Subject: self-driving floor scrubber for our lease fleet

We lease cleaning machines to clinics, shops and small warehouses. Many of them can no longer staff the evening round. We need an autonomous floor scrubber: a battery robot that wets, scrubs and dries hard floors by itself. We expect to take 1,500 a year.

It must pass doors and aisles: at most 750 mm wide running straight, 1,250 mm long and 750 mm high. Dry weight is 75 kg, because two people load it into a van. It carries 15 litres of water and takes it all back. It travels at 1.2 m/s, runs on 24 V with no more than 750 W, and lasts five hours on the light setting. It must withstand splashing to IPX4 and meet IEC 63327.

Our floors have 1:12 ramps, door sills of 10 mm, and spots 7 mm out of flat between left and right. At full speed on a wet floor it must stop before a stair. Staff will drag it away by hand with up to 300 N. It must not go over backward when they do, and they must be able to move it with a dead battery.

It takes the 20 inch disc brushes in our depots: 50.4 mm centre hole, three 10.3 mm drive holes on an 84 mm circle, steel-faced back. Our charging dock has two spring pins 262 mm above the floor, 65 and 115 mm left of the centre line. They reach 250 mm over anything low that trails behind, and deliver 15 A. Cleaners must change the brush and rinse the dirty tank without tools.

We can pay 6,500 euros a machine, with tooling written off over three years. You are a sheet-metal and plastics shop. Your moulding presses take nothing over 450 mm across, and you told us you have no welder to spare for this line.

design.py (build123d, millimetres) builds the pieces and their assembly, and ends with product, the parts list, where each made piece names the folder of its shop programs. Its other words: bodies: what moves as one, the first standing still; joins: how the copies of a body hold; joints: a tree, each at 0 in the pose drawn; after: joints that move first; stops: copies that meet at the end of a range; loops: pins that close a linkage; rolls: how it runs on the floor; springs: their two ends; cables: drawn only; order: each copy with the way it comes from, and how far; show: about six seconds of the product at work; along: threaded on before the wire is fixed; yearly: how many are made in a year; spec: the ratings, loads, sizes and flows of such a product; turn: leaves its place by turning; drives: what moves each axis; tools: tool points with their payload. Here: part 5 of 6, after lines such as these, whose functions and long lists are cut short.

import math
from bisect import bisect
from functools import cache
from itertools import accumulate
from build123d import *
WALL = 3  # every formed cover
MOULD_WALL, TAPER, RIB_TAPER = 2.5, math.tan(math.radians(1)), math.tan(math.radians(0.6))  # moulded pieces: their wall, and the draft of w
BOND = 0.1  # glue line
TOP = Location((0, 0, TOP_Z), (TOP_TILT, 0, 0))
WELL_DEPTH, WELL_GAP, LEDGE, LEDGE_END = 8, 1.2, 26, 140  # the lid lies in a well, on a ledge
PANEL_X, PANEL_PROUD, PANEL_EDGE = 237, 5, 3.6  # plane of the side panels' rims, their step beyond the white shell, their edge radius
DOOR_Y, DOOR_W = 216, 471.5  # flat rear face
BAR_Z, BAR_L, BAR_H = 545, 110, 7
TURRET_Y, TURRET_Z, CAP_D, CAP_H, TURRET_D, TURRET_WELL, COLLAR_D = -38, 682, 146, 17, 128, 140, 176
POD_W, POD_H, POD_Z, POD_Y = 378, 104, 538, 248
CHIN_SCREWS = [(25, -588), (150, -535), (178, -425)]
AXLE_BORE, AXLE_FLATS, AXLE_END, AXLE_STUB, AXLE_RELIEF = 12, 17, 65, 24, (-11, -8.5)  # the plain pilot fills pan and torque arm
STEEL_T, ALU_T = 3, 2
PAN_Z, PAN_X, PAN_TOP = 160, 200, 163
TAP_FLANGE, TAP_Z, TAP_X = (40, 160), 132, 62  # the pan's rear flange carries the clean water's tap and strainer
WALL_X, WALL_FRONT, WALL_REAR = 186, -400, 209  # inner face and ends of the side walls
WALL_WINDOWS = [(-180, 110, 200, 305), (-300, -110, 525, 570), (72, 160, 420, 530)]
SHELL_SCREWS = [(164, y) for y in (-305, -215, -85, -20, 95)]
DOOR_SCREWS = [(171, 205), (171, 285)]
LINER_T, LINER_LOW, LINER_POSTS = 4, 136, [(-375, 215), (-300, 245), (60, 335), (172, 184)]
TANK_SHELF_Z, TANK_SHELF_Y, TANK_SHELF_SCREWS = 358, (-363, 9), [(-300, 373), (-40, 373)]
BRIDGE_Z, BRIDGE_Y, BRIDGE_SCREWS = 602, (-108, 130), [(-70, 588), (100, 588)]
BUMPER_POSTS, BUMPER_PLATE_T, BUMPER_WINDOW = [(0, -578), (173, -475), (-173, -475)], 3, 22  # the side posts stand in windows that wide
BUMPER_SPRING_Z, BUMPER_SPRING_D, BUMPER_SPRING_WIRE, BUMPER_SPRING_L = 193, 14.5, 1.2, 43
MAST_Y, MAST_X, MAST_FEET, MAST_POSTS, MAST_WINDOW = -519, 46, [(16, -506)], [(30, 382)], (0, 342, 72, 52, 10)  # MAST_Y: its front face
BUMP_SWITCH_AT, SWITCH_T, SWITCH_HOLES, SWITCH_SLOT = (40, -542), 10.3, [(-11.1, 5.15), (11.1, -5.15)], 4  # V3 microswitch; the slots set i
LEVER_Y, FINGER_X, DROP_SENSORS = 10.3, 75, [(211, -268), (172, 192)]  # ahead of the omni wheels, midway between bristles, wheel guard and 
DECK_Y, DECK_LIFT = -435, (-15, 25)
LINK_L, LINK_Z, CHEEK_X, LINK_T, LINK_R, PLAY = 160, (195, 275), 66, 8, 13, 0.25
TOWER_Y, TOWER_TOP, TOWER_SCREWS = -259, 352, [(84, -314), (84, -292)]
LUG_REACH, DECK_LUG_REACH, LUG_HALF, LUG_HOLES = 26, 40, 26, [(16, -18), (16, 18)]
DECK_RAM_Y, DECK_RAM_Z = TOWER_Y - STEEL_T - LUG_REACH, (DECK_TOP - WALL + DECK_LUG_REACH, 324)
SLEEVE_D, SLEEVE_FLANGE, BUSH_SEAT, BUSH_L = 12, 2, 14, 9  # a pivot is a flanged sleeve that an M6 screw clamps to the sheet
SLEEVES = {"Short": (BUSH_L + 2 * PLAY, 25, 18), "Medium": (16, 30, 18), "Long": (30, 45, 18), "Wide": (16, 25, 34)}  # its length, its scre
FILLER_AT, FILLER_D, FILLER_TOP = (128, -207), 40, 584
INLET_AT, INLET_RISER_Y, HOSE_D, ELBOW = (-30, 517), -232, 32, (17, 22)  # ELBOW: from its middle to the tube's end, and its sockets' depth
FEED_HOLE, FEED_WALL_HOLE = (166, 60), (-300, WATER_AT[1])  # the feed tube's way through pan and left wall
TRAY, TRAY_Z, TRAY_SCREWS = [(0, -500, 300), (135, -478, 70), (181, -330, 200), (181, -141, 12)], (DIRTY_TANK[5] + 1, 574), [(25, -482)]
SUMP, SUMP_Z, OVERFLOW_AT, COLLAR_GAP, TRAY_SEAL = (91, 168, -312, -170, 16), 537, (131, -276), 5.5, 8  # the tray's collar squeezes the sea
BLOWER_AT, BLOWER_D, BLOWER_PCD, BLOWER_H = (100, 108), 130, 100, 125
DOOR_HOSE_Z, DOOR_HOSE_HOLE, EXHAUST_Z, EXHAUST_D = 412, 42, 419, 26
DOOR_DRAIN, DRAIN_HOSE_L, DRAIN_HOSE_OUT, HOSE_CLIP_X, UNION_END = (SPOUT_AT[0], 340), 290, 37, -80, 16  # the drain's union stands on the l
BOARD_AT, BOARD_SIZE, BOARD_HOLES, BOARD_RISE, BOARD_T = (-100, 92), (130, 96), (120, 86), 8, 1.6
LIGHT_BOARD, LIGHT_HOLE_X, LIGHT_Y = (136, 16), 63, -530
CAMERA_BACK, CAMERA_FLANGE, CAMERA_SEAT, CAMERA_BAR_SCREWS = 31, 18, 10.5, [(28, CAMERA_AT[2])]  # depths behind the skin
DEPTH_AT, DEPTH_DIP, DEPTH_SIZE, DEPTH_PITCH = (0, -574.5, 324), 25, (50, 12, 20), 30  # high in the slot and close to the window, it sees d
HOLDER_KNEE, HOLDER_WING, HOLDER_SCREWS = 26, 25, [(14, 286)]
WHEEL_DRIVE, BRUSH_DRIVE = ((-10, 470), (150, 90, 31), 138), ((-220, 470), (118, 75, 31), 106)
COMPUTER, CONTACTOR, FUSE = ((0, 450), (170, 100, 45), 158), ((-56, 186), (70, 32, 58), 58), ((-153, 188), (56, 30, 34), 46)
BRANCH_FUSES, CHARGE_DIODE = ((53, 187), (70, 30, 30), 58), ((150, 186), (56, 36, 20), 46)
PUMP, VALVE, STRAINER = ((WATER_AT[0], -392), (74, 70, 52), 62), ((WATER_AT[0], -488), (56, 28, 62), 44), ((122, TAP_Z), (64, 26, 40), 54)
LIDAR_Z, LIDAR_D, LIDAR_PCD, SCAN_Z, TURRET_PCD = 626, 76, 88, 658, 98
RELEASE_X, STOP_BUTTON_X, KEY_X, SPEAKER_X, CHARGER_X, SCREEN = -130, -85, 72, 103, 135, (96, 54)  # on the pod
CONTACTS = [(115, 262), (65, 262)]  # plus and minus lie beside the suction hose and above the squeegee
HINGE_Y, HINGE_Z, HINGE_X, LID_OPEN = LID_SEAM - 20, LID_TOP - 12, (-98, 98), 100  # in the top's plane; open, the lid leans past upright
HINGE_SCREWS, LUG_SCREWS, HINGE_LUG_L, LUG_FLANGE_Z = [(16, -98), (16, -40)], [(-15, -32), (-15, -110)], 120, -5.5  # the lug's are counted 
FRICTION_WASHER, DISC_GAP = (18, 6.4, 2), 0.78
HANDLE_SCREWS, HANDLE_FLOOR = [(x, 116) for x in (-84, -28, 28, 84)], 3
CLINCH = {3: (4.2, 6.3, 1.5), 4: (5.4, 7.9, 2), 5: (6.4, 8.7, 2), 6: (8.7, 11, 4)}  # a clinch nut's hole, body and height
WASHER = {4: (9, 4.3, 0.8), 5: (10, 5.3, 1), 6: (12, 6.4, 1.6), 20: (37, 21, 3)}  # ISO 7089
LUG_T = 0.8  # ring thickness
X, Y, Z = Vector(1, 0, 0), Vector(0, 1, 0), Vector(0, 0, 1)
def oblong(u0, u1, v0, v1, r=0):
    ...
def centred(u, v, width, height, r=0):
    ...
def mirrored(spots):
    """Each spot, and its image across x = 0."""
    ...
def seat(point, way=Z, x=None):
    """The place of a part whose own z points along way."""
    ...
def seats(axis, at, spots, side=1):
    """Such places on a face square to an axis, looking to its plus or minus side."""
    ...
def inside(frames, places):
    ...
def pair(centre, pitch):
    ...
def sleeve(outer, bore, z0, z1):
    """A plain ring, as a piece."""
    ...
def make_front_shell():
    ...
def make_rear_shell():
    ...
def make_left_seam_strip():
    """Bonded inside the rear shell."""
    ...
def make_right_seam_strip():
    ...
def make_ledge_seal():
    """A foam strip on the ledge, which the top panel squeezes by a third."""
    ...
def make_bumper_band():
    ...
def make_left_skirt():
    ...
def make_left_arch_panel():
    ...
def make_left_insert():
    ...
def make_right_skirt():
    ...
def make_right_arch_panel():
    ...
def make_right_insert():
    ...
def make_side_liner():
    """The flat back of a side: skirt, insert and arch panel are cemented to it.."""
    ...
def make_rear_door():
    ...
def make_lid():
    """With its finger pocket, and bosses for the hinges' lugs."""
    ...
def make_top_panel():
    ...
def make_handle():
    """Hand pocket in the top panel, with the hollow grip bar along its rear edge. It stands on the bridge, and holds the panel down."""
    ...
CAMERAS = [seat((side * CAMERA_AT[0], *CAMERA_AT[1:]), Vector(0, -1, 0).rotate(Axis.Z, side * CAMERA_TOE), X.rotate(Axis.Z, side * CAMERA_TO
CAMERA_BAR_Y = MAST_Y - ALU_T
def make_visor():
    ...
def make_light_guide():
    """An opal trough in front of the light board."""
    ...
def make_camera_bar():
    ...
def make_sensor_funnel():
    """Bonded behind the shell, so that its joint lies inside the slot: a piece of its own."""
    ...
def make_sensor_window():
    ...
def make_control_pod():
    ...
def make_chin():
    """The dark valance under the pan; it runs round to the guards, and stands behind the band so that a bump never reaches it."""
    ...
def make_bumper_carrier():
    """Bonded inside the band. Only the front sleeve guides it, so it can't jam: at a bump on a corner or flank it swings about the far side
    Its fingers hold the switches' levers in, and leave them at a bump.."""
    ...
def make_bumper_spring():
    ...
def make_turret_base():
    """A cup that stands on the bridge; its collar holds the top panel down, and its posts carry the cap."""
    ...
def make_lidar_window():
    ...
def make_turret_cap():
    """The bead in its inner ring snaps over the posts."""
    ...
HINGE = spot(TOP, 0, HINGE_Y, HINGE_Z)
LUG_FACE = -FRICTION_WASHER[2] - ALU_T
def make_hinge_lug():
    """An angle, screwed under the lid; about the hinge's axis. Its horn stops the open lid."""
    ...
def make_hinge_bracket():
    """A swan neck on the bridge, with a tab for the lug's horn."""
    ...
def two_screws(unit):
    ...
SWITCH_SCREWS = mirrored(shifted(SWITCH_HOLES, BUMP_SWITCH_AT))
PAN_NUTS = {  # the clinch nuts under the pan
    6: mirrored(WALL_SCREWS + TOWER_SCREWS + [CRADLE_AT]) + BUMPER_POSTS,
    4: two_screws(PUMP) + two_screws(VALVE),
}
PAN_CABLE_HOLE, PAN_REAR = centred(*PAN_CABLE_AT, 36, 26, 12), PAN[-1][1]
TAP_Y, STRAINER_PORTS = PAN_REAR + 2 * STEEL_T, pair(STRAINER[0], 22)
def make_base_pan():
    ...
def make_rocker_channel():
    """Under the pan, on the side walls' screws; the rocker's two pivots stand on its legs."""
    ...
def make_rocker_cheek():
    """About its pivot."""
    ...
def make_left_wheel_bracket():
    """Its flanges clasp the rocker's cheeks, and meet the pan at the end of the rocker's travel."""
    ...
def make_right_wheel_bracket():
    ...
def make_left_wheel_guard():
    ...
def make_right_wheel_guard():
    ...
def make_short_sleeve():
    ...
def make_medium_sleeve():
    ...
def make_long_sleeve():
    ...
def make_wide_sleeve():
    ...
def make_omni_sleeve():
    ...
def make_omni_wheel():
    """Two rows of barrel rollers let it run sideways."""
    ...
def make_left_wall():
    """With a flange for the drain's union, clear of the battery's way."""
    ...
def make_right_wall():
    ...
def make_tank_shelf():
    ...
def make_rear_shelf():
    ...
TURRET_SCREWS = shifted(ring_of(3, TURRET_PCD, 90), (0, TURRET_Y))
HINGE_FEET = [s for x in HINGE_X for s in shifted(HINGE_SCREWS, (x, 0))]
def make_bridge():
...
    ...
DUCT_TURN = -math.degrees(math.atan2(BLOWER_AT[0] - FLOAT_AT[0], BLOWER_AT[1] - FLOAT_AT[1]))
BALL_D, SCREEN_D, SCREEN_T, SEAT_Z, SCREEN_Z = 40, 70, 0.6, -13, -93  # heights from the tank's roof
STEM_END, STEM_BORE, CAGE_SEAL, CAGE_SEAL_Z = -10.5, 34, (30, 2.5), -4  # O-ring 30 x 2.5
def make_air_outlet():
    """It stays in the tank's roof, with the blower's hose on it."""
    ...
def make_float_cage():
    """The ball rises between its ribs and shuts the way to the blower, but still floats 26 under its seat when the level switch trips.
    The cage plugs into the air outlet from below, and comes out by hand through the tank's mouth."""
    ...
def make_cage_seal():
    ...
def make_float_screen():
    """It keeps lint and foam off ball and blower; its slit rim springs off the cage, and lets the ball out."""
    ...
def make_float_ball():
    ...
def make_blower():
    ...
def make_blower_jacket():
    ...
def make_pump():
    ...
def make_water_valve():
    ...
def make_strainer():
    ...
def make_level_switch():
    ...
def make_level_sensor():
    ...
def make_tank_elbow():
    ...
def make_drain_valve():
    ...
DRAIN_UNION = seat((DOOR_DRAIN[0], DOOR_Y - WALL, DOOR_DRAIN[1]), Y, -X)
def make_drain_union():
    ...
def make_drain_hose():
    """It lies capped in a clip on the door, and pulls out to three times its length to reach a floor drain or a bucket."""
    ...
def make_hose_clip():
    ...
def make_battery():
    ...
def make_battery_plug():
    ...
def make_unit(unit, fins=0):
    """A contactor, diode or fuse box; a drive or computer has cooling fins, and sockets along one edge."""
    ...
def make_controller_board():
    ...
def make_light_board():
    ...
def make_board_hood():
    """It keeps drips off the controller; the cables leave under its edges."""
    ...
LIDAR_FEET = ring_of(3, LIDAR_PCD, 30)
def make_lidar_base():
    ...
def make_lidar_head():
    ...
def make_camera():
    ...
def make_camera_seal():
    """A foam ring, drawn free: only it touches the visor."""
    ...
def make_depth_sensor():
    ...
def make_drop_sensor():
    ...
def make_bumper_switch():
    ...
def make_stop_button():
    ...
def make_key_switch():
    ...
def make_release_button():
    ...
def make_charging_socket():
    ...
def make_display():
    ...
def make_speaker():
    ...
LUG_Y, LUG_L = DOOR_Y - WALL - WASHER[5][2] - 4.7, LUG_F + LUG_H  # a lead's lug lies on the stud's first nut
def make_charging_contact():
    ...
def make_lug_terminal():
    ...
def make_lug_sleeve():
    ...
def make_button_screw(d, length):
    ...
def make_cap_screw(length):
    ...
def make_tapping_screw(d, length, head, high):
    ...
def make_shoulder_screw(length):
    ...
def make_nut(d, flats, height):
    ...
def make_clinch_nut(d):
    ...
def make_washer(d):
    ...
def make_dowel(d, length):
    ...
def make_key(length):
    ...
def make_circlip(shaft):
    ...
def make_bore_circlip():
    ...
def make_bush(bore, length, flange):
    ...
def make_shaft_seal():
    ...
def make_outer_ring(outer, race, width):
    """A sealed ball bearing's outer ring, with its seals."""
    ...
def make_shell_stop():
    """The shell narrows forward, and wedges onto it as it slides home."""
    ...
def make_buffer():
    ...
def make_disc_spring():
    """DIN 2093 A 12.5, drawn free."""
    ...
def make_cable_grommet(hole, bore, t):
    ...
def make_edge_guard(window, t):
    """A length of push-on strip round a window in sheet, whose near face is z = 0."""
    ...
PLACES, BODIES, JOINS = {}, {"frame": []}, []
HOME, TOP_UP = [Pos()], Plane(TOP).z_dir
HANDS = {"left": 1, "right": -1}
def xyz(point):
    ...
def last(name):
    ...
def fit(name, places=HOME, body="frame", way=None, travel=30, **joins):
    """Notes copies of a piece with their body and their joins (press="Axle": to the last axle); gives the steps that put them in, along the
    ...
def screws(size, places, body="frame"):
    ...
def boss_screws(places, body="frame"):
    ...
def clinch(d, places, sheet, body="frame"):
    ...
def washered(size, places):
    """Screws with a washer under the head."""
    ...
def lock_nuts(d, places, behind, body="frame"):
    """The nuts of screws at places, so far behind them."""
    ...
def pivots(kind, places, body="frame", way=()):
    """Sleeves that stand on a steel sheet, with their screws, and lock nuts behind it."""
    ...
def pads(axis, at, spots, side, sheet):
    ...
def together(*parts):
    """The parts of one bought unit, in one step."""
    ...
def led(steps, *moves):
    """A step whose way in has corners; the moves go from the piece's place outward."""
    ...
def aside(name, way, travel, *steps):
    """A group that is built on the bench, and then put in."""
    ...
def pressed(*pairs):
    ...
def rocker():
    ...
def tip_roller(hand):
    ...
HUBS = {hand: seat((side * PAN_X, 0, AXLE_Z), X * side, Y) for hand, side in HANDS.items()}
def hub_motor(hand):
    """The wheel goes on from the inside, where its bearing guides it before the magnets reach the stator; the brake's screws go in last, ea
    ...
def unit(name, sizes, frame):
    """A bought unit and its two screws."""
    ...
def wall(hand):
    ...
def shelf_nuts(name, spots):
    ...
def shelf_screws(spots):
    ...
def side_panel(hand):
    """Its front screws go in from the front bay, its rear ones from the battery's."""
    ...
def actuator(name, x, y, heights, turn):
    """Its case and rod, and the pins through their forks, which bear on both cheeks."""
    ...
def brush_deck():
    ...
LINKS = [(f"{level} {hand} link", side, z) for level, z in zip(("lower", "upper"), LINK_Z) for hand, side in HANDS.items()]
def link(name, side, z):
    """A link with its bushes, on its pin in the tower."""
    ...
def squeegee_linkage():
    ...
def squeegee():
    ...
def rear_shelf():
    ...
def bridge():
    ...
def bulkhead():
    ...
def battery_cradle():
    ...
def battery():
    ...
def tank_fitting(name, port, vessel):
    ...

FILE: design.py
def recovery_tank():
    plate = TANK_SHELF_Y[0] - ALU_T
    return aside(
        "tank shelf", -Y, 460,
        fit("Tank shelf"),
        shelf_nuts("Tank shelf", TANK_SHELF_SCREWS),
        clinch(4, seats("y", plate, two_screws(COMPUTER)), "Tank shelf"),
        unit("Computer", COMPUTER, seat((COMPUTER[0][0], plate - ALU_T, COMPUTER[0][1]), -Y, -X)),
        fit("Mast post", seats("y", plate - ALU_T, mirrored(MAST_POSTS), -1)),
        screws("M5x10", seats("y", plate, mirrored(MAST_POSTS))),
        pads("y", plate, [(45, 425)], 1, "Tank shelf"),
        aside(
            "recovery tank", Z, 60,
            fit("Recovery tank", rests="Tank shelf"),
            fit("Grommet 32", [INLET_PORT], travel=10, press="Recovery tank"),
            fit("Inlet tube", [INLET_PORT * Pos(0, 0, INLET_STUB)], travel=INLET_L, press="Grommet 32"),
            fit("Grommet 40", [FLOAT_PORT], travel=10, press="Recovery tank"),
            fit("Air outlet", [FLOAT_PORT * Rot(0, 0, DUCT_TURN)], travel=15, press="Grommet 40"),
            led(fit("Inlet elbow", [Pos(INLET_AT[0], INLET_RISER_Y, INLET_AT[1])], glue="Inlet tube"), Y * -24, Z * 100),
            fit("Tray seal", press="Recovery tank"),
            tank_fitting("Level switch", LEVEL_PORTS[1], "Recovery tank"),
        ),
    ) + shelf_screws(TANK_SHELF_SCREWS)


def clean_tank():
    """Its outlets go in from below, through a window in the pan."""
    steps = aside("clean tank", -Y, 640, fit("Clean tank", rests="Base pan"), tank_fitting("Level sensor", LEVEL_PORTS[0], "Clean tank"))
    for port in OUTLET_PORTS:
        way_in = Z * -35, Vector(60 - port.position.X, 70), Z * -140
        steps += led(fit("Grommet 16", [port], press="Clean tank"), *way_in) + led(fit("Tank elbow", [port * ON_GROMMET], press="Grommet 16"), *way_in)
    return steps + fit("Grommet 40", [FILLER_PORT], travel=280, press="Clean tank")


def water_taps():
    tap = [(TAP_X, TAP_Z)]
    return (
        clinch(4, seats("y", TAP_Y - STEEL_T, two_screws(STRAINER), -1), "Base pan")
        + unit("Strainer", STRAINER, seat((STRAINER[0][0], TAP_Y, TAP_Z), Y, -X))
        + fit("Drain valve", [seat((TAP_X, TAP_Y, TAP_Z), Y, X)], travel=35)
        + fit("Panel nut M20", seats("y", TAP_Y - STEEL_T, tap, -1), travel=35)
    )


def drip_tray():
    top = Pos(*FILLER_AT, FILLER_TOP)
    grommet = lambda size, at: fit(f"Grommet {size}", [Pos(*at, SUMP_FLOOR)], travel=40, press="Drip tray")
    return (
        led(fit("Drip tray"), Z * 24, Y * -450)
        + washered("M4x8", seats("z", TRAY_FLOOR, mirrored(TRAY_SCREWS)))
        + grommet(32, OVERFLOW_AT)
        + fit("Overflow tube", [Pos(*OVERFLOW_AT)], travel=480, press="Grommet 32")
        + grommet(40, FILLER_AT)
        + fit("Filler tube", [top], travel=280, press="Grommet 40")
        + pressed((last("Filler tube"), "Grommet 40-2"))
        + fit("Filler cap", [top], press="Filler tube")
    )


def tank_inside():
    """Float, sieve and cover go in through the tank's mouth, the way that they come out for rinsing."""
    *built, put = aside(
        "float", -Z, 16,
        fit("Float cage", [FLOAT_PORT]),
        fit("Cage seal", [FLOAT_PORT * Pos(0, 0, CAGE_SEAL_Z)], travel=8, press="Air outlet"),
        fit("Float ball", [FLOAT_PORT * Pos(0, 0, SCREEN_Z + SCREEN_T + BALL_D / 2)], way=-Z, travel=45),
        fit("Float screen", [FLOAT_PORT], way=-Z, travel=85, snap="Float cage"),
    )
    return (
        built
        + led([put], Z * -16, Vector(-24, -24), Y * -130, Vector(-24, -10), Z * 200)
        + fit("Sieve basket", travel=45, rests="Recovery tank")
        + aside("tank cover", Z, 10, fit("Tank cover"), fit("Cover gasket", way=-Z, glue="Tank cover", rests="Recovery tank"))
    )


def link_tower():
    lug_seats = lambda z, side=1: inside([TOWER_LUG], seats("z", z, LUG_HOLES, side))
    return aside(
        "tower", -Y, 360, fit("Link tower"), clinch(5, lug_seats(-STEEL_T, -1), "Link tower"), fit("Actuator lug", [TOWER_LUG]), screws("M5x8", lug_seats(STEEL_T)),
        pads("y", TOWER_Y, [(40, 240)], 1, "Link tower"), *(link(*spec) for spec in LINKS)
    ) + screws("M6x10", seats("z", PAN_TOP + STEEL_T, mirrored(TOWER_SCREWS)))


def deck_lift():
    """The mast goes on before the deck, which covers its screws."""
    ram, top_pin, end_pin = actuator("deck", 0, DECK_RAM_Y, DECK_RAM_Z, 180)
    under_pan = [step for part in end_pin for step in led([part], Vector(part["from"]) * 150, Y * -400)]
    return ram + top_pin + sensor_mast() + brush_deck() + pivots("Short", [seat((side * CHEEK_X, DECK_Y, z), X * side) for _, side, z in LINKS], "deck") + under_pan


def sensor_mast():
    name, spring_seat = "Sensor mast", seats("y", MAST_BACK, [(0, BUMPER_SPRING_Z)])
    return aside(
        "mast", -Y, 130,
        fit(name),
        clinch(4, seats("y", MAST_BACK, MAST_NUTS) + seats("z", MAST_TOP - ALU_T, mirrored(TRAY_SCREWS), -1), name),
        clinch(5, seats("z", PAN_TOP + ALU_T, mirrored(MAST_FEET)), name),
        fit("Mast edge guard", [seat((0, MAST_Y, 0), -Y, X)], travel=8, snap=name),
        screws("M6x12", spring_seat),
        lock_nuts(6, spring_seat, ALU_T),
    ) + screws("M5x8", seats("z", PAN_Z, mirrored(MAST_FEET), -1)) + screws("M5x10", seats("y", MAST_Y, mirrored(MAST_POSTS), -1))


def sensors():
    return aside(
        "low sensors", -Y, 60,
        fit("Sensor holder"),
        fit("Depth sensor", [DEPTH_EYE]),
        screws("M3x6", inside([DEPTH_EYE], seats("z", -DEPTH_SIZE[2] - ALU_T, DEPTH_SCREWS, -1))),
        fit("Drop sensor", CLIFF_EYES),
        fit("Panel nut M12", inside(CLIFF_EYES, [seat((0, 0, -ALU_T), -Z)]), travel=24),
    ) + screws("M4x8", seats("y", MAST_Y - ALU_T, mirrored(HOLDER_SCREWS), -1)) + aside(
        "cameras", -Y, 30,
        fit("Camera bar"),
        *(fit("Camera", [at]) + fit("Camera seal", [at], glue="Camera") for at in CAMERAS),
        screws("M3x6", inside(CAMERAS, seats("z", -CAMERA_BACK - ALU_T, pair((0, 0), 20), -1))),
    ) + screws("M4x8", seats("y", CAMERA_BAR_Y, mirrored(CAMERA_BAR_SCREWS), -1))


SWITCHES = [Pos(*BUMP_SWITCH_AT, PAN_TOP), Pos(-BUMP_SWITCH_AT[0], BUMP_SWITCH_AT[1], PAN_TOP + SWITCH_T) * Rot(0, 180, 0)]


def chin():
    """It slides in between pan and deck, and is screwed from above."""
    return led(fit("Chin"), Z * -4.5, Y * -260) + boss_screws(seats("z", PAN_TOP, mirrored(CHIN_SCREWS)))


def bumper():
    """A switch opens within the first 2 mm of the stroke; the rest lets the machine stop from the creep at which it nears what lidar and cameras see."""
    switch_seats, posts, length = seats("z", PAN_TOP + SWITCH_T, SWITCH_SCREWS), seats("z", PAN_TOP, BUMPER_POSTS), SLEEVES["Medium"][0]
    return (
        fit("Bumper spring", seats("y", MAST_Y, [(0, BUMPER_SPRING_Z)], -1), travel=12)
        + aside("bumper", -Y, 240, fit("Bumper band", body="bumper"), fit("Bumper carrier", body="bumper", way=Y, travel=230, glue="Bumper band"))
        + fit("Medium sleeve", posts[:1], travel=length + 2)
        + fit("Wide sleeve", posts[1:], travel=length + 2)
        + screws("M6x25", inside(posts, [Pos(0, 0, length + SLEEVE_FLANGE)]))
        + [step for at, side in zip(SWITCHES, (1, -1)) for step in led(fit("Bumper switch", [at]), X * -12 * side, Z * 120)]
        + screws("M3x20", switch_seats)
        + led(lock_nuts(3, switch_seats, SWITCH_T + STEEL_T), Z * -27, Y * -200)
    )


def front_shell():
    return aside(
        "front shell", -Y, 520,
        fit("Front shell"),
        aside(
            "visor", Y, 60,
            fit("Visor"),
            fit("Light guide", way=-Y, glue="Visor"),
            fit("Light board", [seat((0, LIGHT_Y + BOARD_T, BAR_Z), -Y, X)], way=Y),
            fit("Tapping screw", seats("y", LIGHT_Y + BOARD_T, mirrored([(LIGHT_HOLE_X, BAR_Z)])), travel=11),
        ),
        aside("low slot", Y, 40, fit("Sensor funnel", glue="Front shell"), fit("Sensor window", way=Y, glue="Sensor funnel")),
    )


def rear_shell():
    devices = {"Release button": (RELEASE_X, POD_Z), "Stop button": (STOP_BUTTON_X, POD_Z), "Key switch": (KEY_X, POD_Z), "Charging socket": (CHARGER_X, POD_Z)}
    return aside(
        "rear shell", Z, 280,
        fit("Rear shell"),
        *(fit(f"{hand.title()} seam strip", way=Vector(-side, -3, -1).normalized(), travel=30, glue="Rear shell") for hand, side in HANDS.items()),
        aside(
            "pod", Y, 70,
            fit("Control pod", glue="Rear shell"),
            *(fit(name, seats("y", POD_Y, [at]), travel=50) for name, at in devices.items()),
            fit("Panel nut M22", seats("y", POD_Y - WALL, devices.values(), -1), travel=45),
            fit("Display", [seat((0, POD_Y, POD_Z), Y, X)], way=-Y, glue="Control pod"),
            fit("Speaker", seats("y", POD_Y - WALL - BOND, [(SPEAKER_X, POD_Z)], -1), glue="Control pod"),
        ),
    )


def rear_door():
    """Only the contacts' plug ties it to the frame. One nut holds each contact in the door; a second clamps the lead's lug on the first, metal to metal."""
    clip, inward = [seat((HOSE_CLIP_X, DOOR_Y, DOOR_DRAIN[1]), Y, -X)], lambda y: [seat((x, y, z), -Y, Z) for x, z in CONTACTS]
    return aside(
        "door", Y, 70,
        fit("Rear door"),
        fit("Hose grommet", seats("y", DOOR_Y, [(0, DOOR_HOSE_Z)]), travel=8, snap="Rear door"),
        fit("Exhaust grommet", seats("y", DOOR_Y, [(BLOWER_AT[0], EXHAUST_Z)]), travel=8, snap="Rear door"),
        fit("Charging contact", seats("y", DOOR_Y, CONTACTS)),
        fit("Washer M5", inward(DOOR_Y - WALL)),
        fit("Brass nut M5", inward(DOOR_Y - WALL - WASHER[5][2])),
        together(fit("Ring terminal", inward(LUG_Y)), fit("Terminal sleeve", inward(LUG_Y))),
        fit("Lock nut M5", inward(LUG_Y - LUG_T)),
        fit("Hose clip", clip),
        screws("M5x16", inside(clip, [Pos(0, 0, 4)])),
        lock_nuts(5, clip, WALL),
    ) + screws("M5x8", seats("y", DOOR_Y, mirrored(DOOR_SCREWS))) + fit("Drain hose", [DRAIN_UNION], travel=45, snap="Hose clip")


def lid_hinge(x):
    """The disc spring draws lug and bracket onto the nylon washer between them: its friction holds the lid at any angle."""
    along, lug = lambda shift, side: [seat((x + shift, HINGE.Y, HINGE.Z), X * side)], TOP * Pos(x, HINGE_Y, HINGE_Z)
    return (
        fit("Hinge lug", [lug], "lid", -TOP_UP)
        + boss_screws(inside([lug], seats("z", LUG_FLANGE_Z - ALU_T, LUG_SCREWS, -1)), "lid")
        + fit("Friction washer", along(0, -1), way=X, travel=10)
        + fit("Hinge bracket", [Pos(x, 0, 0)], way=-Z)
        + fit("Disc spring", along(ALU_T, 1), travel=10)
        + screws("M6x20", along(ALU_T + DISC_GAP, 1))
        + fit("Washer M6", along(LUG_FACE, -1), travel=14)
        + led(lock_nuts(6, along(0, 1), WASHER[6][2] - LUG_FACE), X * -14, TOP_UP * -50)
    )


def top_covers():
    turret = Pos(0, TURRET_Y, 0)
    return (
        aside("lid", Z, 70, fit("Lid", [TOP], "lid"), *map(lid_hinge, HINGE_X))
        + screws("M4x8", seats("z", BRIDGE_Z + ALU_T, HINGE_FEET))
        + fit("Ledge seal", [TOP], glue="Rear shell")
        + fit("Top panel", [TOP])
        + fit("Handle", [TOP], travel=60)
        + screws("M5x8", seats("z", BRIDGE_Z + HANDLE_FLOOR, HANDLE_SCREWS))
        + fit("Turret base", [turret], travel=50)
        + screws("M5x8", seats("z", BRIDGE_Z + MOULD_WALL, TURRET_SCREWS))
        + together(fit("Lidar base", [turret], travel=60), fit("Lidar head", [turret], "lidar head"))
        + fit("Tapping screw", inside([turret], seats("z", LIDAR_Z + 3, LIDAR_FEET)), travel=11)
        + fit("Lidar window", [turret], travel=50, rests="Turret base")
        + fit("Turret cap", [turret], snap="Turret base")
    )


ORDER = [
    *fit("Base pan"),
    *(step for d, spots in PAN_NUTS.items() for step in led(clinch(d, seats("z", PAN_Z, spots, -1), "Base pan"), Z * -8, Y * 95, Z * -140)),
    *fit("Pan edge guard", [Pos(0, 0, PAN_TOP)], travel=8, snap="Base pan"),
    *fit("Pan grommet", [Pos(*FEED_HOLE, PAN_TOP)], travel=8, snap="Base pan"),
    *water_taps(),
    *rocker(),
    *squeegee_linkage(),
    *(step for hand in HANDS for step in tip_roller(hand)),
    *battery_cradle(),
    *(step for hand in HANDS for step in hub_motor(hand) + wall(hand)),
    *fit("Drop sensor", seats("z", PAN_TOP, mirrored(DROP_SENSORS))),
    *rear_shelf(),
    *bridge(),
    *bulkhead(),
    *recovery_tank(),
    *(step for hand in HANDS for step in side_panel(hand)),
    *clean_tank(),
    *link_tower(),
    *deck_lift(),
    *chin(),
    *unit("Pump", PUMP, Pos(*PUMP[0], PAN_TOP)),
    *unit("Water valve", VALVE, Pos(*VALVE[0], PAN_TOP)),
    *bumper(),
    *sensors(),
    *drip_tray(),
    *tank_inside(),
    *battery(),
    *rear_door(),
    *rear_shell(),
    *front_shell(),
    *screws("M5x8", inside([TOP], seats("z", -WELL_DEPTH, mirrored(SHELL_SCREWS)))),
    *top_covers(),
    *squeegee(),
    *together(*(fit(name, [DECK], "brush", -Z, 45) for name in ("Brush block", "Brush ring", "Brush drive plate", "Bristles"))),
    *(step for hand in HANDS for step in fit("Wheel cover", [HUBS[hand]], f"{hand} wheel", travel=12)),
]
JOINS += [["Visor-1", "Front shell-1", "glue"], *(["Brush drive plate-1", f"Magnet-{k}", "magnet"] for k in (1, 2, 3)), *([f"Wheel cover-{k}", f"Rim-{k}", "snap"] for k in (1, 2))]


if __name__ == "__main__":
    assembly = Compound(children=[
        *[place * piece for piece in [make_front_shell()] for place in PLACES["Front shell"]],  # Front shell
        *[place * piece for piece in [make_rear_shell()] for place in PLACES["Rear shell"]],  # Rear shell
        *[place * piece for piece in [make_left_seam_strip()] for place in PLACES["Left seam strip"]],  # Left seam strip
        *[place * piece for piece in [make_right_seam_strip()] for place in PLACES["Right seam strip"]],  # Right seam strip
        *[place * piece for piece in [make_bumper_band()] for place in PLACES["Bumper band"]],  # Bumper band
        *[place * piece for piece in [make_left_skirt()] for place in PLACES["Left skirt"]],  # Left skirt
        *[place * piece for piece in [make_right_skirt()] for place in PLACES["Right skirt"]],  # Right skirt
        *[place * piece for piece in [make_left_arch_panel()] for place in PLACES["Left arch panel"]],  # Left arch panel
        *[place * piece for piece in [make_right_arch_panel()] for place in PLACES["Right arch panel"]],  # Right arch panel
        *[place * piece for piece in [make_left_insert()] for place in PLACES["Left insert"]],  # Left insert
        *[place * piece for piece in [make_right_insert()] for place in PLACES["Right insert"]],  # Right insert
        *[place * piece for piece in [make_side_liner()] for place in PLACES["Side liner"]],  # Side liner
        *[place * piece for piece in [make_rear_door()] for place in PLACES["Rear door"]],  # Rear door
        *[place * piece for piece in [make_lid()] for place in PLACES["Lid"]],  # Lid
        *[place * piece for piece in [make_top_panel()] for place in PLACES["Top panel"]],  # Top panel
        *[place * piece for piece in [make_handle()] for place in PLACES["Handle"]],  # Handle
        *[place * piece for piece in [make_hinge_lug()] for place in PLACES["Hinge lug"]],  # Hinge lug
        *[place * piece for piece in [make_hinge_bracket()] for place in PLACES["Hinge bracket"]],  # Hinge bracket
        *[place * piece for piece in [make_visor()] for place in PLACES["Visor"]],  # Visor
        *[place * piece for piece in [make_light_guide()] for place in PLACES["Light guide"]],  # Light guide
        *[place * piece for piece in [make_camera_bar()] for place in PLACES["Camera bar"]],  # Camera bar
        *[place * piece for piece in [make_sensor_funnel()] for place in PLACES["Sensor funnel"]],  # Sensor funnel
        *[place * piece for piece in [make_sensor_window()] for place in PLACES["Sensor window"]],  # Sensor window
        *[place * piece for piece in [make_control_pod()] for place in PLACES["Control pod"]],  # Control pod
        *[place * piece for piece in [make_turret_base()] for place in PLACES["Turret base"]],  # Turret base
        *[place * piece for piece in [make_lidar_window()] for place in PLACES["Lidar window"]],  # Lidar window
        *[place * piece for piece in [make_turret_cap()] for place in PLACES["Turret cap"]],  # Turret cap
        *[place * piece for piece in [make_bumper_carrier()] for place in PLACES["Bumper carrier"]],  # Bumper carrier
        *[place * piece for piece in [make_chin()] for place in PLACES["Chin"]],  # Chin
        *[place * piece for piece in [make_bumper_spring()] for place in PLACES["Bumper spring"]],  # Bumper spring
        *[place * piece for piece in [make_sensor_mast()] for place in PLACES["Sensor mast"]],  # Sensor mast
        *[place * piece for piece in [make_sensor_holder()] for place in PLACES["Sensor holder"]],  # Sensor holder
        *[place * piece for piece in [make_base_pan()] for place in PLACES["Base pan"]],  # Base pan
        *[place * piece for piece in [make_left_wheel_bracket()] for place in PLACES["Left wheel bracket"]],  # Left wheel bracket
        *[place * piece for piece in [make_right_wheel_bracket()] for place in PLACES["Right wheel bracket"]],  # Right wheel bracket
        *[place * piece for piece in [make_left_wheel_guard()] for place in PLACES["Left wheel guard"]],  # Left wheel guard
        *[place * piece for piece in [make_right_wheel_guard()] for place in PLACES["Right wheel guard"]],  # Right wheel guard
        *[place * piece for piece in [make_rocker_channel()] for place in PLACES["Rocker channel"]],  # Rocker channel
        *[place * piece for piece in [make_rocker_cheek()] for place in PLACES["Rocker cheek"]],  # Rocker cheek
        *[place * piece for piece in [make_short_sleeve()] for place in PLACES["Short sleeve"]],  # Short sleeve
        *[place * piece for piece in [make_medium_sleeve()] for place in PLACES["Medium sleeve"]],  # Medium sleeve
        *[place * piece for piece in [make_long_sleeve()] for place in PLACES["Long sleeve"]],  # Long sleeve
        *[place * piece for piece in [make_wide_sleeve()] for place in PLACES["Wide sleeve"]],  # Wide sleeve
        *[place * piece for piece in [make_left_wall()] for place in PLACES["Left wall"]],  # Left wall
        *[place * piece for piece in [make_right_wall()] for place in PLACES["Right wall"]],  # Right wall
        *[place * piece for piece in [make_tank_shelf()] for place in PLACES["Tank shelf"]],  # Tank shelf
        *[place * piece for piece in [make_rear_shelf()] for place in PLACES["Rear shelf"]],  # Rear shelf
        *[place * piece for piece in [make_bridge()] for place in PLACES["Bridge"]],  # Bridge
        *[place * piece for piece in [make_bulkhead()] for place in PLACES["Bulkhead"]],  # Bulkhead
        *[place * piece for piece in [make_battery_strap()] for place in PLACES["Battery strap"]],  # Battery strap
        *[place * piece for piece in [make_battery_cradle()] for place in PLACES["Battery cradle"]],  # Battery cradle
        *[place * piece for piece in [make_board_hood()] for place in PLACES["Board hood"]],  # Board hood
        *[place * piece for piece in [make_link_tower()] for place in PLACES["Link tower"]],  # Link tower
        *[place * piece for piece in [make_actuator_lug()] for place in PLACES["Actuator lug"]],  # Actuator lug
        *[place * piece for piece in [make_slotted_lug()] for place in PLACES["Slotted lug"]],  # Slotted lug
        *[place * piece for piece in [make_cable_saddle()] for place in PLACES["Cable saddle"]],  # Cable saddle
        *[place * piece for piece in [make_axle()] for place in PLACES["Axle"]],  # Axle
        *[place * piece for piece in [make_torque_arm()] for place in PLACES["Torque arm"]],  # Torque arm
        *[place * piece for piece in [make_rim()] for place in PLACES["Rim"]],  # Rim
        *[place * piece for piece in [make_inner_plate()] for place in PLACES["Inner plate"]],  # Inner plate
        *[place * piece for piece in [make_outer_plate()] for place in PLACES["Outer plate"]],  # Outer plate
        *[place * piece for piece in [make_stator_carrier()] for place in PLACES["Stator carrier"]],  # Stator carrier
        *[place * piece for piece in [make_tyre()] for place in PLACES["Tyre"]],  # Tyre
        *[place * piece for piece in [make_wheel_cover()] for place in PLACES["Wheel cover"]],  # Wheel cover
        *[place * piece for piece in [make_deck_cover()] for place in PLACES["Deck cover"]],  # Deck cover
        *[place * piece for piece in [make_deck_plate()] for place in PLACES["Deck plate"]],  # Deck plate
        *[place * piece for piece in [make_deck_cheek()] for place in PLACES["Deck cheek"]],  # Deck cheek
        *[place * piece for piece in [make_lift_link()] for place in PLACES["Lift link"]],  # Lift link
        *[place * piece for piece in [make_spindle_housing()] for place in PLACES["Spindle housing"]],  # Spindle housing
        *[place * piece for piece in [make_spindle()] for place in PLACES["Spindle"]],  # Spindle
        *[place * piece for piece in [make_brush_hub()] for place in PLACES["Brush hub"]],  # Brush hub
        *[place * piece for piece in [make_left_guard()] for place in PLACES["Left guard"]],  # Left guard
        *[place * piece for piece in [make_right_guard()] for place in PLACES["Right guard"]],  # Right guard
        *[place * piece for piece in [make_left_guard_band()] for place in PLACES["Left guard band"]],  # Left guard band
        *[place * piece for piece in [make_right_guard_band()] for place in PLACES["Right guard band"]],  # Right guard band
        *[place * piece for piece in [make_guard_pin()] for place in PLACES["Guard pin"]],  # Guard pin
        *[place * piece for piece in [make_guard_roller()] for place in PLACES["Guard roller"]],  # Guard roller
        *[place * piece for piece in [make_guard_plate()] for place in PLACES["Guard plate"]],  # Guard plate
        *[place * piece for piece in [make_left_stop_plate()] for place in PLACES["Left stop plate"]],  # Left stop plate
        *[place * piece for piece in [make_right_stop_plate()] for place in PLACES["Right stop plate"]],  # Right stop plate
        *[place * piece for piece in [make_stop_block()] for place in PLACES["Stop block"]],  # Stop block
        *[place * piece for piece in [make_feed_nozzle()] for place in PLACES["Feed nozzle"]],  # Feed nozzle
        *[place * piece for piece in [make_squeegee_beam()] for place in PLACES["Squeegee beam"]],  # Squeegee beam
        *[place * piece for piece in [make_front_blade()] for place in PLACES["Front blade"]],  # Front blade
        *[place * piece for piece in [make_rear_blade()] for place in PLACES["Rear blade"]],  # Rear blade
        *[place * piece for piece in [make_front_strap()] for place in PLACES["Front strap"]],  # Front strap

        *[place * piece for piece in [make_rear_strap()] for place in PLACES["Rear strap"]],  # Rear strap
        *[place * piece for piece in [make_left_end_cap()] for place in PLACES["Left end cap"]],  # Left end cap
        *[place * piece for piece in [make_right_end_cap()] for place in PLACES["Right end cap"]],  # Right end cap
        *[place * piece for piece in [make_end_flap()] for place in PLACES["End flap"]],  # End flap
        *[place * piece for piece in [make_end_roller()] for place in PLACES["End roller"]],  # End roller
        *[place * piece for piece in [make_support_wheel()] for place in PLACES["Support wheel"]],  # Support wheel
        *[place * piece for piece in [make_hose_cuff()] for place in PLACES["Hose cuff"]],  # Hose cuff
        *[place * piece for piece in [make_follower_arm()] for place in PLACES["Follower arm"]],  # Follower arm
        *[place * piece for piece in [make_clamp_plate()] for place in PLACES["Clamp plate"]],  # Clamp plate
        *[place * piece for piece in [make_lift_frame()] for place in PLACES["Lift frame"]],  # Lift frame
        *[place * piece for piece in [make_pivot_boss()] for place in PLACES["Pivot boss"]],  # Pivot boss
        *[place * piece for piece in [make_pivot_pin()] for place in PLACES["Pivot pin"]],  # Pivot pin
        *[place * piece for piece in [make_centring_spring()] for place in PLACES["Centring spring"]],  # Centring spring
        *[place * piece for piece in [make_clean_tank()] for place in PLACES["Clean tank"]],  # Clean tank
        *[place * piece for piece in [make_recovery_tank()] for place in PLACES["Recovery tank"]],  # Recovery tank
        *[place * piece for piece in [make_filler_tube()] for place in PLACES["Filler tube"]],  # Filler tube
        *[place * piece for piece in [make_inlet_tube()] for place in PLACES["Inlet tube"]],  # Inlet tube
        *[place * piece for piece in [make_sieve_basket()] for place in PLACES["Sieve basket"]],  # Sieve basket
        *[place * piece for piece in [make_cover_gasket()] for place in PLACES["Cover gasket"]],  # Cover gasket
        *[place * piece for piece in [make_tank_cover()] for place in PLACES["Tank cover"]],  # Tank cover
        *[place * piece for piece in [make_drip_tray()] for place in PLACES["Drip tray"]],  # Drip tray
        *[place * piece for piece in [make_tray_seal()] for place in PLACES["Tray seal"]],  # Tray seal
        *[place * piece for piece in [make_overflow_tube()] for place in PLACES["Overflow tube"]],  # Overflow tube
        *[place * piece for piece in [make_float_cage()] for place in PLACES["Float cage"]],  # Float cage
        *[place * piece for piece in [make_air_outlet()] for place in PLACES["Air outlet"]],  # Air outlet
        *[place * piece for piece in [make_blower_jacket()] for place in PLACES["Blower jacket"]],  # Blower jacket
        *[place * piece for piece in [make_charging_contact()] for place in PLACES["Charging contact"]],  # Charging contact
        *[place * piece for piece in [make_controller_board()] for place in PLACES["Controller board"]],  # Controller board
        *[place * piece for piece in [make_light_board()] for place in PLACES["Light board"]],  # Light board
        *[place * piece for piece in [make_omni_sleeve()] for place in PLACES["Omni sleeve"]],  # Omni sleeve
        *[place * piece for piece in [make_omni_wheel()] for place in PLACES["Omni wheel"]],  # Omni wheel
        *[place * piece for piece in [make_motor_stator()] for place in PLACES["Motor stator"]],  # Motor stator
        *[place * piece for piece in [make_magnet_ring()] for place in PLACES["Magnet ring"]],  # Magnet ring
        *[place * piece for piece in [make_brake_body()] for place in PLACES["Brake body"]],  # Brake body
        *[place * piece for piece in [make_brake_disc()] for place in PLACES["Brake disc"]],  # Brake disc
        *[place * piece for piece in [make_brake_screw()] for place in PLACES["Brake screw"]],  # Brake screw
        *[place * piece for piece in [make_axle_gland()] for place in PLACES["Axle gland"]],  # Axle gland
        *[place * piece for piece in [make_o_ring()] for place in PLACES["O-ring"]],  # O-ring
        *[place * piece for piece in [make_encoder_ring()] for place in PLACES["Encoder ring"]],  # Encoder ring
        *[place * piece for piece in [make_encoder_head()] for place in PLACES["Encoder head"]],  # Encoder head
        *[place * piece for piece in [make_gearmotor()] for place in PLACES["Gearmotor"]],  # Gearmotor
        *[place * piece for piece in [make_gearmotor_output()] for place in PLACES["Gearmotor output"]],  # Gearmotor output
        *[place * piece for piece in [make_actuator_case()] for place in PLACES["Actuator case"]],  # Actuator case
        *[place * piece for piece in [make_actuator_rod()] for place in PLACES["Actuator rod"]],  # Actuator rod
        *[place * piece for piece in [make_brush_block()] for place in PLACES["Brush block"]],  # Brush block
        *[place * piece for piece in [make_brush_ring()] for place in PLACES["Brush ring"]],  # Brush ring
        *[place * piece for piece in [make_brush_drive_plate()] for place in PLACES["Brush drive plate"]],  # Brush drive plate
        *[place * piece for piece in [make_bristles()] for place in PLACES["Bristles"]],  # Bristles
        *[place * piece for piece in [make_guard_tuft()] for place in PLACES["Guard tuft"]],  # Guard tuft
        *[place * piece for piece in [make_hand_knob()] for place in PLACES["Hand knob"]],  # Hand knob
        *[place * piece for piece in [make_blower()] for place in PLACES["Blower"]],  # Blower
        *[place * piece for piece in [make_pump()] for place in PLACES["Pump"]],  # Pump
        *[place * piece for piece in [make_water_valve()] for place in PLACES["Water valve"]],  # Water valve
        *[place * piece for piece in [make_strainer()] for place in PLACES["Strainer"]],  # Strainer
        *[place * piece for piece in [make_level_switch()] for place in PLACES["Level switch"]],  # Level switch
        *[place * piece for piece in [make_level_sensor()] for place in PLACES["Level sensor"]],  # Level sensor
        *[place * piece for piece in [make_tank_elbow()] for place in PLACES["Tank elbow"]],  # Tank elbow
        *[place * piece for piece in [make_drain_valve()] for place in PLACES["Drain valve"]],  # Drain valve
        *[place * piece for piece in [make_drain_hose()] for place in PLACES["Drain hose"]],  # Drain hose
        *[place * piece for piece in [make_drain_union()] for place in PLACES["Drain union"]],  # Drain union
        *[place * piece for piece in [make_hose_clip()] for place in PLACES["Hose clip"]],  # Hose clip
        *[place * piece for piece in [make_filler_cap()] for place in PLACES["Filler cap"]],  # Filler cap
        *[place * piece for piece in [make_float_ball()] for place in PLACES["Float ball"]],  # Float ball
        *[place * piece for piece in [make_float_screen()] for place in PLACES["Float screen"]],  # Float screen
        *[place * piece for piece in [make_cage_seal()] for place in PLACES["Cage seal"]],  # Cage seal
        *[place * piece for piece in [make_inlet_elbow()] for place in PLACES["Inlet elbow"]],  # Inlet elbow
        *[place * piece for piece in [make_grommet(PLUG_D)] for place in PLACES["Grommet 16"]],  # Grommet 16
        *[place * piece for piece in [make_grommet(HOSE_D)] for place in PLACES["Grommet 32"]],  # Grommet 32
        *[place * piece for piece in [make_grommet(FILLER_D)] for place in PLACES["Grommet 40"]],  # Grommet 40
        *[place * piece for piece in [make_battery()] for place in PLACES["Battery"]],  # Battery
        *[place * piece for piece in [make_battery_plug()] for place in PLACES["Battery plug"]],  # Battery plug
        *[place * piece for piece in [make_foam_pad()] for place in PLACES["Foam pad"]],  # Foam pad
        *[place * piece for piece in [make_unit(FUSE)] for place in PLACES["Main fuse"]],  # Main fuse
        *[place * piece for piece in [make_unit(BRANCH_FUSES)] for place in PLACES["Branch fuses"]],  # Branch fuses
        *[place * piece for piece in [make_unit(CHARGE_DIODE)] for place in PLACES["Charge diode"]],  # Charge diode
        *[place * piece for piece in [make_unit(CONTACTOR)] for place in PLACES["Contactor"]],  # Contactor
        *[place * piece for piece in [make_unit(WHEEL_DRIVE, 10)] for place in PLACES["Wheel drive"]],  # Wheel drive
        *[place * piece for piece in [make_unit(BRUSH_DRIVE, 8)] for place in PLACES["Brush drive"]],  # Brush drive
        *[place * piece for piece in [make_unit(COMPUTER, 10)] for place in PLACES["Computer"]],  # Computer
        *[place * piece for piece in [make_lidar_base()] for place in PLACES["Lidar base"]],  # Lidar base
        *[place * piece for piece in [make_lidar_head()] for place in PLACES["Lidar head"]],  # Lidar head
        *[place * piece for piece in [make_camera()] for place in PLACES["Camera"]],  # Camera
        *[place * piece for piece in [make_camera_seal()] for place in PLACES["Camera seal"]],  # Camera seal
        *[place * piece for piece in [make_ledge_seal()] for place in PLACES["Ledge seal"]],  # Ledge seal
        *[place * piece for piece in [make_depth_sensor()] for place in PLACES["Depth sensor"]],  # Depth sensor
        *[place * piece for piece in [make_drop_sensor()] for place in PLACES["Drop sensor"]],  # Drop sensor
        *[place * piece for piece in [make_bumper_switch()] for place in PLACES["Bumper switch"]],  # Bumper switch
        *[place * piece for piece in [make_stop_button()] for place in PLACES["Stop button"]],  # Stop button
        *[place * piece for piece in [make_key_switch()] for place in PLACES["Key switch"]],  # Key switch
        *[place * piece for piece in [make_release_button()] for place in PLACES["Release button"]],  # Release button
        *[place * piece for piece in [make_charging_socket()] for place in PLACES["Charging socket"]],  # Charging socket
        *[place * piece for piece in [make_lug_terminal()] for place in PLACES["Ring terminal"]],  # Ring terminal
        *[place * piece for piece in [make_lug_sleeve()] for place in PLACES["Terminal sleeve"]],  # Terminal sleeve
        *[place * piece for piece in [make_display()] for place in PLACES["Display"]],  # Display
        *[place * piece for piece in [make_speaker()] for place in PLACES["Speaker"]],  # Speaker
        *[place * piece for piece in [make_buffer()] for place in PLACES["Rubber buffer"]],  # Rubber buffer
        *[place * piece for piece in [make_shell_stop()] for place in PLACES["Shell stop"]],  # Shell stop
        *[place * piece for piece in [make_nut(5, 8, PANEL_X - LINER_T - WALL_X - ALU_T)] for place in PLACES["Liner post"]],  # Liner post
        *[place * piece for piece in [make_nut(5, 8, MAST_POST_L)] for place in PLACES["Mast post"]],  # Mast post
        *[place * piece for piece in [make_shaft_seal()] for place in PLACES["Shaft seal"]],  # Shaft seal
        *[place * piece for piece in [make_bush(SLEEVE_D, BUSH_L, 20)] for place in PLACES["Link bush"]],  # Link bush
        *[place * piece for piece in [make_bush(16, 12, 24)] for place in PLACES["Pivot bush"]],  # Pivot bush
        *[place * piece for piece in [make_key(AXLE_KEY_L)] for place in PLACES["Key 6x6x16"]],  # Key 6x6x16
        *[place * piece for piece in [make_key(KEY_L)] for place in PLACES["Key 6x6x14"]],  # Key 6x6x14
        *[place * piece for piece in [make_circlip(16)] for place in PLACES["Circlip 16"]],  # Circlip 16
        *[place * piece for piece in [make_circlip(20)] for place in PLACES["Circlip 20"]],  # Circlip 20
        *[place * piece for piece in [make_circlip(22)] for place in PLACES["Circlip 22"]],  # Circlip 22
        *[place * piece for piece in [make_bore_circlip()] for place in PLACES["Bore circlip 47"]],  # Bore circlip 47
        *[place * piece for piece in [make_nut(12, 17, 4)] for place in PLACES["Panel nut M12"]],  # Panel nut M12
        *[place * piece for piece in [make_nut(20, 24, 3)] for place in PLACES["Panel nut M20"]],  # Panel nut M20
        *[place * piece for piece in [make_nut(22, 27, 3)] for place in PLACES["Panel nut M22"]],  # Panel nut M22
        *[place * piece for piece in [make_nut(40, 46, 5)] for place in PLACES["Panel nut M40"]],  # Panel nut M40
        *[place * piece for piece in [make_shoulder_screw(16)] for place in PLACES["Shoulder screw 8x16"]],  # Shoulder screw 8x16
        *[place * piece for piece in [sleeve(32, 25, 0, 12)] for place in PLACES["Bearing 6005 inner ring"]],  # Bearing 6005 inner ring
        *[place * piece for piece in [make_outer_ring(47, 32, 12)] for place in PLACES["Bearing 6005 outer ring"]],  # Bearing 6005 outer ring
        *[place * piece for piece in [sleeve(27, 20, 0, 12)] for place in PLACES["Bearing 6004 inner ring"]],  # Bearing 6004 inner ring
        *[place * piece for piece in [make_outer_ring(42, 27, 12)] for place in PLACES["Bearing 6004 outer ring"]],  # Bearing 6004 outer ring
        *[place * piece for piece in [sleeve(28.6, 20, 0, 14)] for place in PLACES["Bearing 6204 inner ring"]],  # Bearing 6204 inner ring
        *[place * piece for piece in [make_outer_ring(47, 28.6, 14)] for place in PLACES["Bearing 6204 outer ring"]],  # Bearing 6204 outer ring
        *[place * piece for piece in [make_dowel(10, 20)] for place in PLACES["Dowel 10x20"]],  # Dowel 10x20
        *[place * piece for piece in [make_dowel(15, 5)] for place in PLACES["Magnet"]],  # Magnet
        *[place * piece for piece in [make_nut(20, 30, 10)] for place in PLACES["Axle nut with thread lock"]],  # Axle nut with thread lock
        *[place * piece for piece in [make_nut(4, 7, 3.2)] for place in PLACES["Nut M4"]],  # Nut M4
        *[place * piece for piece in [make_nut(5, 8, 4.7)] for place in PLACES["Brass nut M5"]],  # Brass nut M5
        *[place * piece for piece in [make_nut(3, 5.5, 4)] for place in PLACES["Lock nut M3"]],  # Lock nut M3
        *[place * piece for piece in [make_nut(5, 8, 6.2)] for place in PLACES["Lock nut M5"]],  # Lock nut M5
        *[place * piece for piece in [make_nut(6, 10, 7)] for place in PLACES["Lock nut M6"]],  # Lock nut M6
        *[place * piece for piece in [make_nut(10, 16, 11.4)] for place in PLACES["Lock nut M10"]],  # Lock nut M10
        *[place * piece for piece in [make_washer(4)] for place in PLACES["Washer M4"]],  # Washer M4
        *[place * piece for piece in [make_washer(5)] for place in PLACES["Washer M5"]],  # Washer M5
        *[place * piece for piece in [make_washer(6)] for place in PLACES["Washer M6"]],  # Washer M6
        *[place * piece for piece in [make_washer(20)] for place in PLACES["Washer M20"]],  # Washer M20
        *[place * piece for piece in [make_disc_spring()] for place in PLACES["Disc spring"]],  # Disc spring
        *[place * piece for piece in [sleeve(*FRICTION_WASHER[:2], 0, FRICTION_WASHER[2])] for place in PLACES["Friction washer"]],  # Friction washer
        *[place * piece for piece in [make_cable_grommet(25, 19, ALU_T)] for place in PLACES["Cable grommet"]],  # Cable grommet
        *[place * piece for piece in [make_cable_grommet(25, 19, STEEL_T)] for place in PLACES["Pan grommet"]],  # Pan grommet
        *[place * piece for piece in [make_cable_grommet(DOOR_HOSE_HOLE, HOSE_D + 4, WALL)] for place in PLACES["Hose grommet"]],  # Hose grommet
        *[place * piece for piece in [make_cable_grommet(EXHAUST_D + 6, EXHAUST_D - 1, WALL)] for place in PLACES["Exhaust grommet"]],  # Exhaust grommet
        *[place * piece for piece in [make_edge_guard(PAN_CABLE_HOLE, STEEL_T)] for place in PLACES["Pan edge guard"]],  # Pan edge guard
        *[place * piece for piece in [make_edge_guard(oblong(*WALL_WINDOWS[0], 15), ALU_T)] for place in PLACES["Lower edge guard"]],  # Lower edge guard
        *[place * piece for piece in [make_edge_guard(oblong(*WALL_WINDOWS[2], 15), ALU_T)] for place in PLACES["Upper edge guard"]],  # Upper edge guard
        *[place * piece for piece in [make_edge_guard(centred(*MAST_WINDOW), ALU_T)] for place in PLACES["Mast edge guard"]],  # Mast edge guard
        *[place * piece for piece in [sleeve(7, 6, -10, 0)] for place in PLACES["Insert M6"]],  # Insert M6
        *[place * piece for piece in [sleeve(CLINCH[3][0], 3, 0, 10)] for place in PLACES["Board standoff"]],  # Board standoff
        *[place * piece for piece in [make_clinch_nut(4)] for place in PLACES["Clinch nut M4"]],  # Clinch nut M4
        *[place * piece for piece in [make_clinch_nut(5)] for place in PLACES["Clinch nut M5"]],  # Clinch nut M5
        *[place * piece for piece in [make_clinch_nut(6)] for place in PLACES["Clinch nut M6"]],  # Clinch nut M6
        *[place * piece for piece in [make_cap_screw(55)] for place in PLACES["Cap screw M6x55 with nylon patch"]],  # Cap screw M6x55 with nylon patch
        *[place * piece for piece in [make_tapping_screw(2.9, 9.5, 5.5, 2.4)] for place in PLACES["Tapping screw"]],  # Tapping screw
        *[place * piece for piece in [make_tapping_screw(4.2, 16, 8, 3.5)] for place in PLACES["Boss screw"]],  # Boss screw
        *[place * piece for piece in [make_button_screw(3, 6)] for place in PLACES["Screw M3x6 with nylon patch"]],  # Screw M3x6 with nylon patch
        *[place * piece for piece in [make_button_screw(3, 20)] for place in PLACES["Screw M3x20 with nylon patch"]],  # Screw M3x20 with nylon patch
        *[place * piece for piece in [make_button_screw(4, 6)] for place in PLACES["Screw M4x6 with nylon patch"]],  # Screw M4x6 with nylon patch
        *[place * piece for piece in [make_button_screw(4, 8)] for place in PLACES["Screw M4x8 with nylon patch"]],  # Screw M4x8 with nylon patch
        *[place * piece for piece in [make_button_screw(4, 10)] for place in PLACES["Screw M4x10 with nylon patch"]],  # Screw M4x10 with nylon patch
        *[place * piece for piece in [make_button_screw(4, 16)] for place in PLACES["Screw M4x16 with nylon patch"]],  # Screw M4x16 with nylon patch
        *[place * piece for piece in [make_button_screw(4, 45)] for place in PLACES["Screw M4x45 with nylon patch"]],  # Screw M4x45 with nylon patch
        *[place * piece for piece in [make_button_screw(5, 8)] for place in PLACES["Screw M5x8 with nylon patch"]],  # Screw M5x8 with nylon patch
        *[place * piece for piece in [make_button_screw(5, 10)] for place in PLACES["Screw M5x10 with nylon patch"]],  # Screw M5x10 with nylon patch
        *[place * piece for piece in [make_button_screw(5, 12)] for place in PLACES["Screw M5x12 with nylon patch"]],  # Screw M5x12 with nylon patch
        *[place * piece for piece in [make_button_screw(5, 16)] for place in PLACES["Screw M5x16 with nylon patch"]],  # Screw M5x16 with nylon patch
        *[place * piece for piece in [make_button_screw(5, 50)] for place in PLACES["Screw M5x50 with nylon patch"]],  # Screw M5x50 with nylon patch
        *[place * piece for piece in [make_button_screw(6, 10)] for place in PLACES["Screw M6x10 with nylon patch"]],  # Screw M6x10 with nylon patch
        *[place * piece for piece in [make_button_screw(6, 12)] for place in PLACES["Screw M6x12 with nylon patch"]],  # Screw M6x12 with nylon patch
        *[place * piece for piece in [make_button_screw(6, 20)] for place in PLACES["Screw M6x20 with nylon patch"]],  # Screw M6x20 with nylon patch
        *[place * piece for piece in [make_button_screw(6, 25)] for place in PLACES["Screw M6x25 with nylon patch"]],  # Screw M6x25 with nylon patch
        *[place * piece for piece in [make_button_screw(6, 30)] for place in PLACES["Screw M6x30 with nylon patch"]],  # Screw M6x30 with nylon patch
        *[place * piece for piece in [make_button_screw(6, 45)] for place in PLACES["Screw M6x45 with nylon patch"]],  # Screw M6x45 with nylon patch
        *[place * piece for piece in [make_button_screw(10, 50)] for place in PLACES["Screw M10x50 with nylon patch"]],  # Screw M10x50 with nylon patch
    ])


# ================================================================ the product
SHELL, FILLED, STEEL, STAINLESS, SHEET, BAR, ACETAL = "PC-ABS", "PA6-GF30", "mild steel S235", "stainless steel 304", "aluminium 5052-H32", "aluminium 6061-T6", "acetal (POM)"
WHITE, LIGHT, GREY, DARK, DECK_GREY, CHARCOAL, BLACK, BRISTLE = (f"#{shade} plastic" for shade in ("ececed", "a6a7a9", "6c6d70", "5d5e60", "505153", "363638", "161618", "9a9a9b"))
RED, POWDER, BUSH = "#8a3430 rubber", "#3a3b3d paint", "filled pa6 with solid lubricant"
OMNI, BRUSH, LIDAR = "double-row omni wheel 80 x 30, polyurethane rollers, sealed ball bearings on a sleeve for M10, 40 kg", "20 inch disc brush with a flexible centre", "360 degree lidar scanner 5 V 2 W, 10 Hz, with motor and encoder"
HUB_MOTOR, BRAKE = "frameless outer-rotor torque motor 174 x 16, 24 V, 10 N m, Hall sensors", "spring-applied brake 12 N m, 24 V 12 W, 108 x 25"
GEARMOTOR = "brushless planetary gear motor 24 V 250 W, 18:1, 170 rpm, hollow output 20, Hall encoder"
ACTUATOR = "electric linear actuator 24 V 30 W, 500 N, 10 mm/s, stroke 50, self-locking, with end switches and potentiometer"
RING_TERMINAL = "crimp ring terminal M5, blue, 1.5-2.5 mm2"
PITCH = {3: 0.5, 4: 0.7, 5: 0.8, 6: 1, 8: 1.25}


def made(material, finish, **more):
    return {"material": material, "finish": finish, **more}


def bought(name, material, grams, finish=None, **more):
    return {"bought": name, "material": material, "grams": grams, "finish": finish or material, **more}


def thread(male, d, z0, z1, at=(0, 0), pitch=None):
    return {"male": male, "d": d, "pitch": pitch or PITCH[d], "from": [*at, z0], "to": [*at, z1]}


def shoulder(length):
    return bought(f"shoulder screw 8 x {length}, M6, ISO 7379, A2, with nylon patch", STAINLESS, 7 + 0.4 * length, "blackened steel", threads=[thread(True, 6, -11, -2.6)])


def stainless(standard, finish="stainless steel"):
    return {"bought": standard, "material": STAINLESS, "finish": finish}


def edge_guard(t, grams):
    return bought(f"push-on grommet strip for {t} mm sheet, cut to length", "rubber EPDM", grams, "black rubber", flexible=True)


def panel_grommet(hole, bore, t):
    return bought(f"push-in rubber grommet for a {hole} mm hole, {hole} x {bore}, {t} mm panel", "rubber EPDM", round(hole / 8), "black rubber", flexible=True)


def hinge(name, on, moves, at, axis, **more):
    return {"name": name, "type": "hinge", "on": on, "moves": moves, "at": xyz(at), "axis": xyz(axis), **more}


def ram_joints(name, x, y, heights, stroke):
    return [
        hinge(f"{name} actuator pivot", "frame", f"{name} actuator", (x, y, heights[1]), X),
        {"name": f"{name} lift", "type": "slide", "on": f"{name} actuator", "moves": f"{name} actuator rod", "at": [x, y, heights[0] + 80], "axis": [0, 0, 1], "range": stroke},
    ]


def pin(first, second, at):
    return {"between": [first, second], "at": xyz(at), "axis": [1, 0, 0]}


PANEL_THREAD = thread(True, 22, -14, 0, pitch=1.5)
MADE = {
    "Front shell": made(SHELL, WHITE),
    "Rear shell": made(SHELL, WHITE),
    "Left seam strip": made(SHELL, CHARCOAL),
    "Right seam strip": made(SHELL, CHARCOAL),
    "Bumper band": made(SHELL, WHITE),
    "Left skirt": made(SHELL, DARK),
    "Right skirt": made(SHELL, DARK),
    "Left arch panel": made(SHELL, DARK),
    "Right arch panel": made(SHELL, DARK),
    "Left insert": made(SHELL, LIGHT),
    "Right insert": made(SHELL, LIGHT),
    "Side liner": made("ABS", CHARCOAL),
    "Rear door": made(SHELL, DARK),
    "Lid": made(SHELL, GREY),
    "Top panel": made(SHELL, GREY),
    "Handle": made(FILLED, DARK),
    "Hinge lug": made(STAINLESS, "stainless steel"),
    "Hinge bracket": made(STAINLESS, "stainless steel"),
    "Visor": made(SHELL, BLACK),
    "Light guide": made("PC", "#f2f6ff plastic"),
    "Camera bar": made(SHEET, "aluminium"),
    "Sensor funnel": made(SHELL, WHITE),
    "Sensor window": made("acrylic", BLACK),
    "Control pod": made(SHELL, DARK),
    "Turret base": made(SHELL, DARK),
    "Lidar window": made("acrylic", BLACK),
    "Turret cap": made(SHELL, GREY),
    "Bumper carrier": made(SHELL, CHARCOAL),
    "Chin": made(SHELL, CHARCOAL),
    "Bumper spring": made(STAINLESS, "stainless steel"),
    "Sensor mast": made(SHEET, "aluminium"),
    "Sensor holder": made(SHEET, "aluminium"),
    "Base pan": made(STEEL, POWDER),
    "Left wheel bracket": made(STEEL, POWDER),
    "Right wheel bracket": made(STEEL, POWDER),
    "Left wheel guard": made("PP", CHARCOAL),
    "Right wheel guard": made("PP", CHARCOAL),
    "Rocker channel": made(STEEL, POWDER),
    "Rocker cheek": made(BAR, "aluminium"),
    **{f"{kind} sleeve": made(STAINLESS, "stainless steel") for kind in SLEEVES},
    "Left wall": made(SHEET, POWDER),
    "Right wall": made(SHEET, POWDER),
    "Tank shelf": made(SHEET, "aluminium"),
    "Rear shelf": made(SHEET, "aluminium"),
    "Bridge": made(SHEET, "aluminium"),
    "Bulkhead": made(SHEET, "aluminium"),
    "Battery strap": made(STEEL, "zinc steel"),
    "Battery cradle": made(SHEET, "aluminium"),
    "Board hood": made(SHEET, "aluminium"),
    "Link tower": made(STEEL, POWDER),
    "Actuator lug": made(STEEL, "zinc steel"),
    "Slotted lug": made(STEEL, "zinc steel"),
    "Cable saddle": made(SHEET, "aluminium"),
    "Axle": made(STAINLESS, "stainless steel", threads=[thread(True, 20, -AXLE_STUB, AXLE_RELIEF[0], pitch=1.5)]),
    "Torque arm": made(STEEL, "zinc steel"),
    "Rim": made(BAR, "aluminium"),
    "Inner plate": made(BAR, "aluminium"),
    "Outer plate": made(BAR, "aluminium"),
    "Stator carrier": made(BAR, "aluminium"),
    "Tyre": made("rubber", "#2b2b2c rubber"),
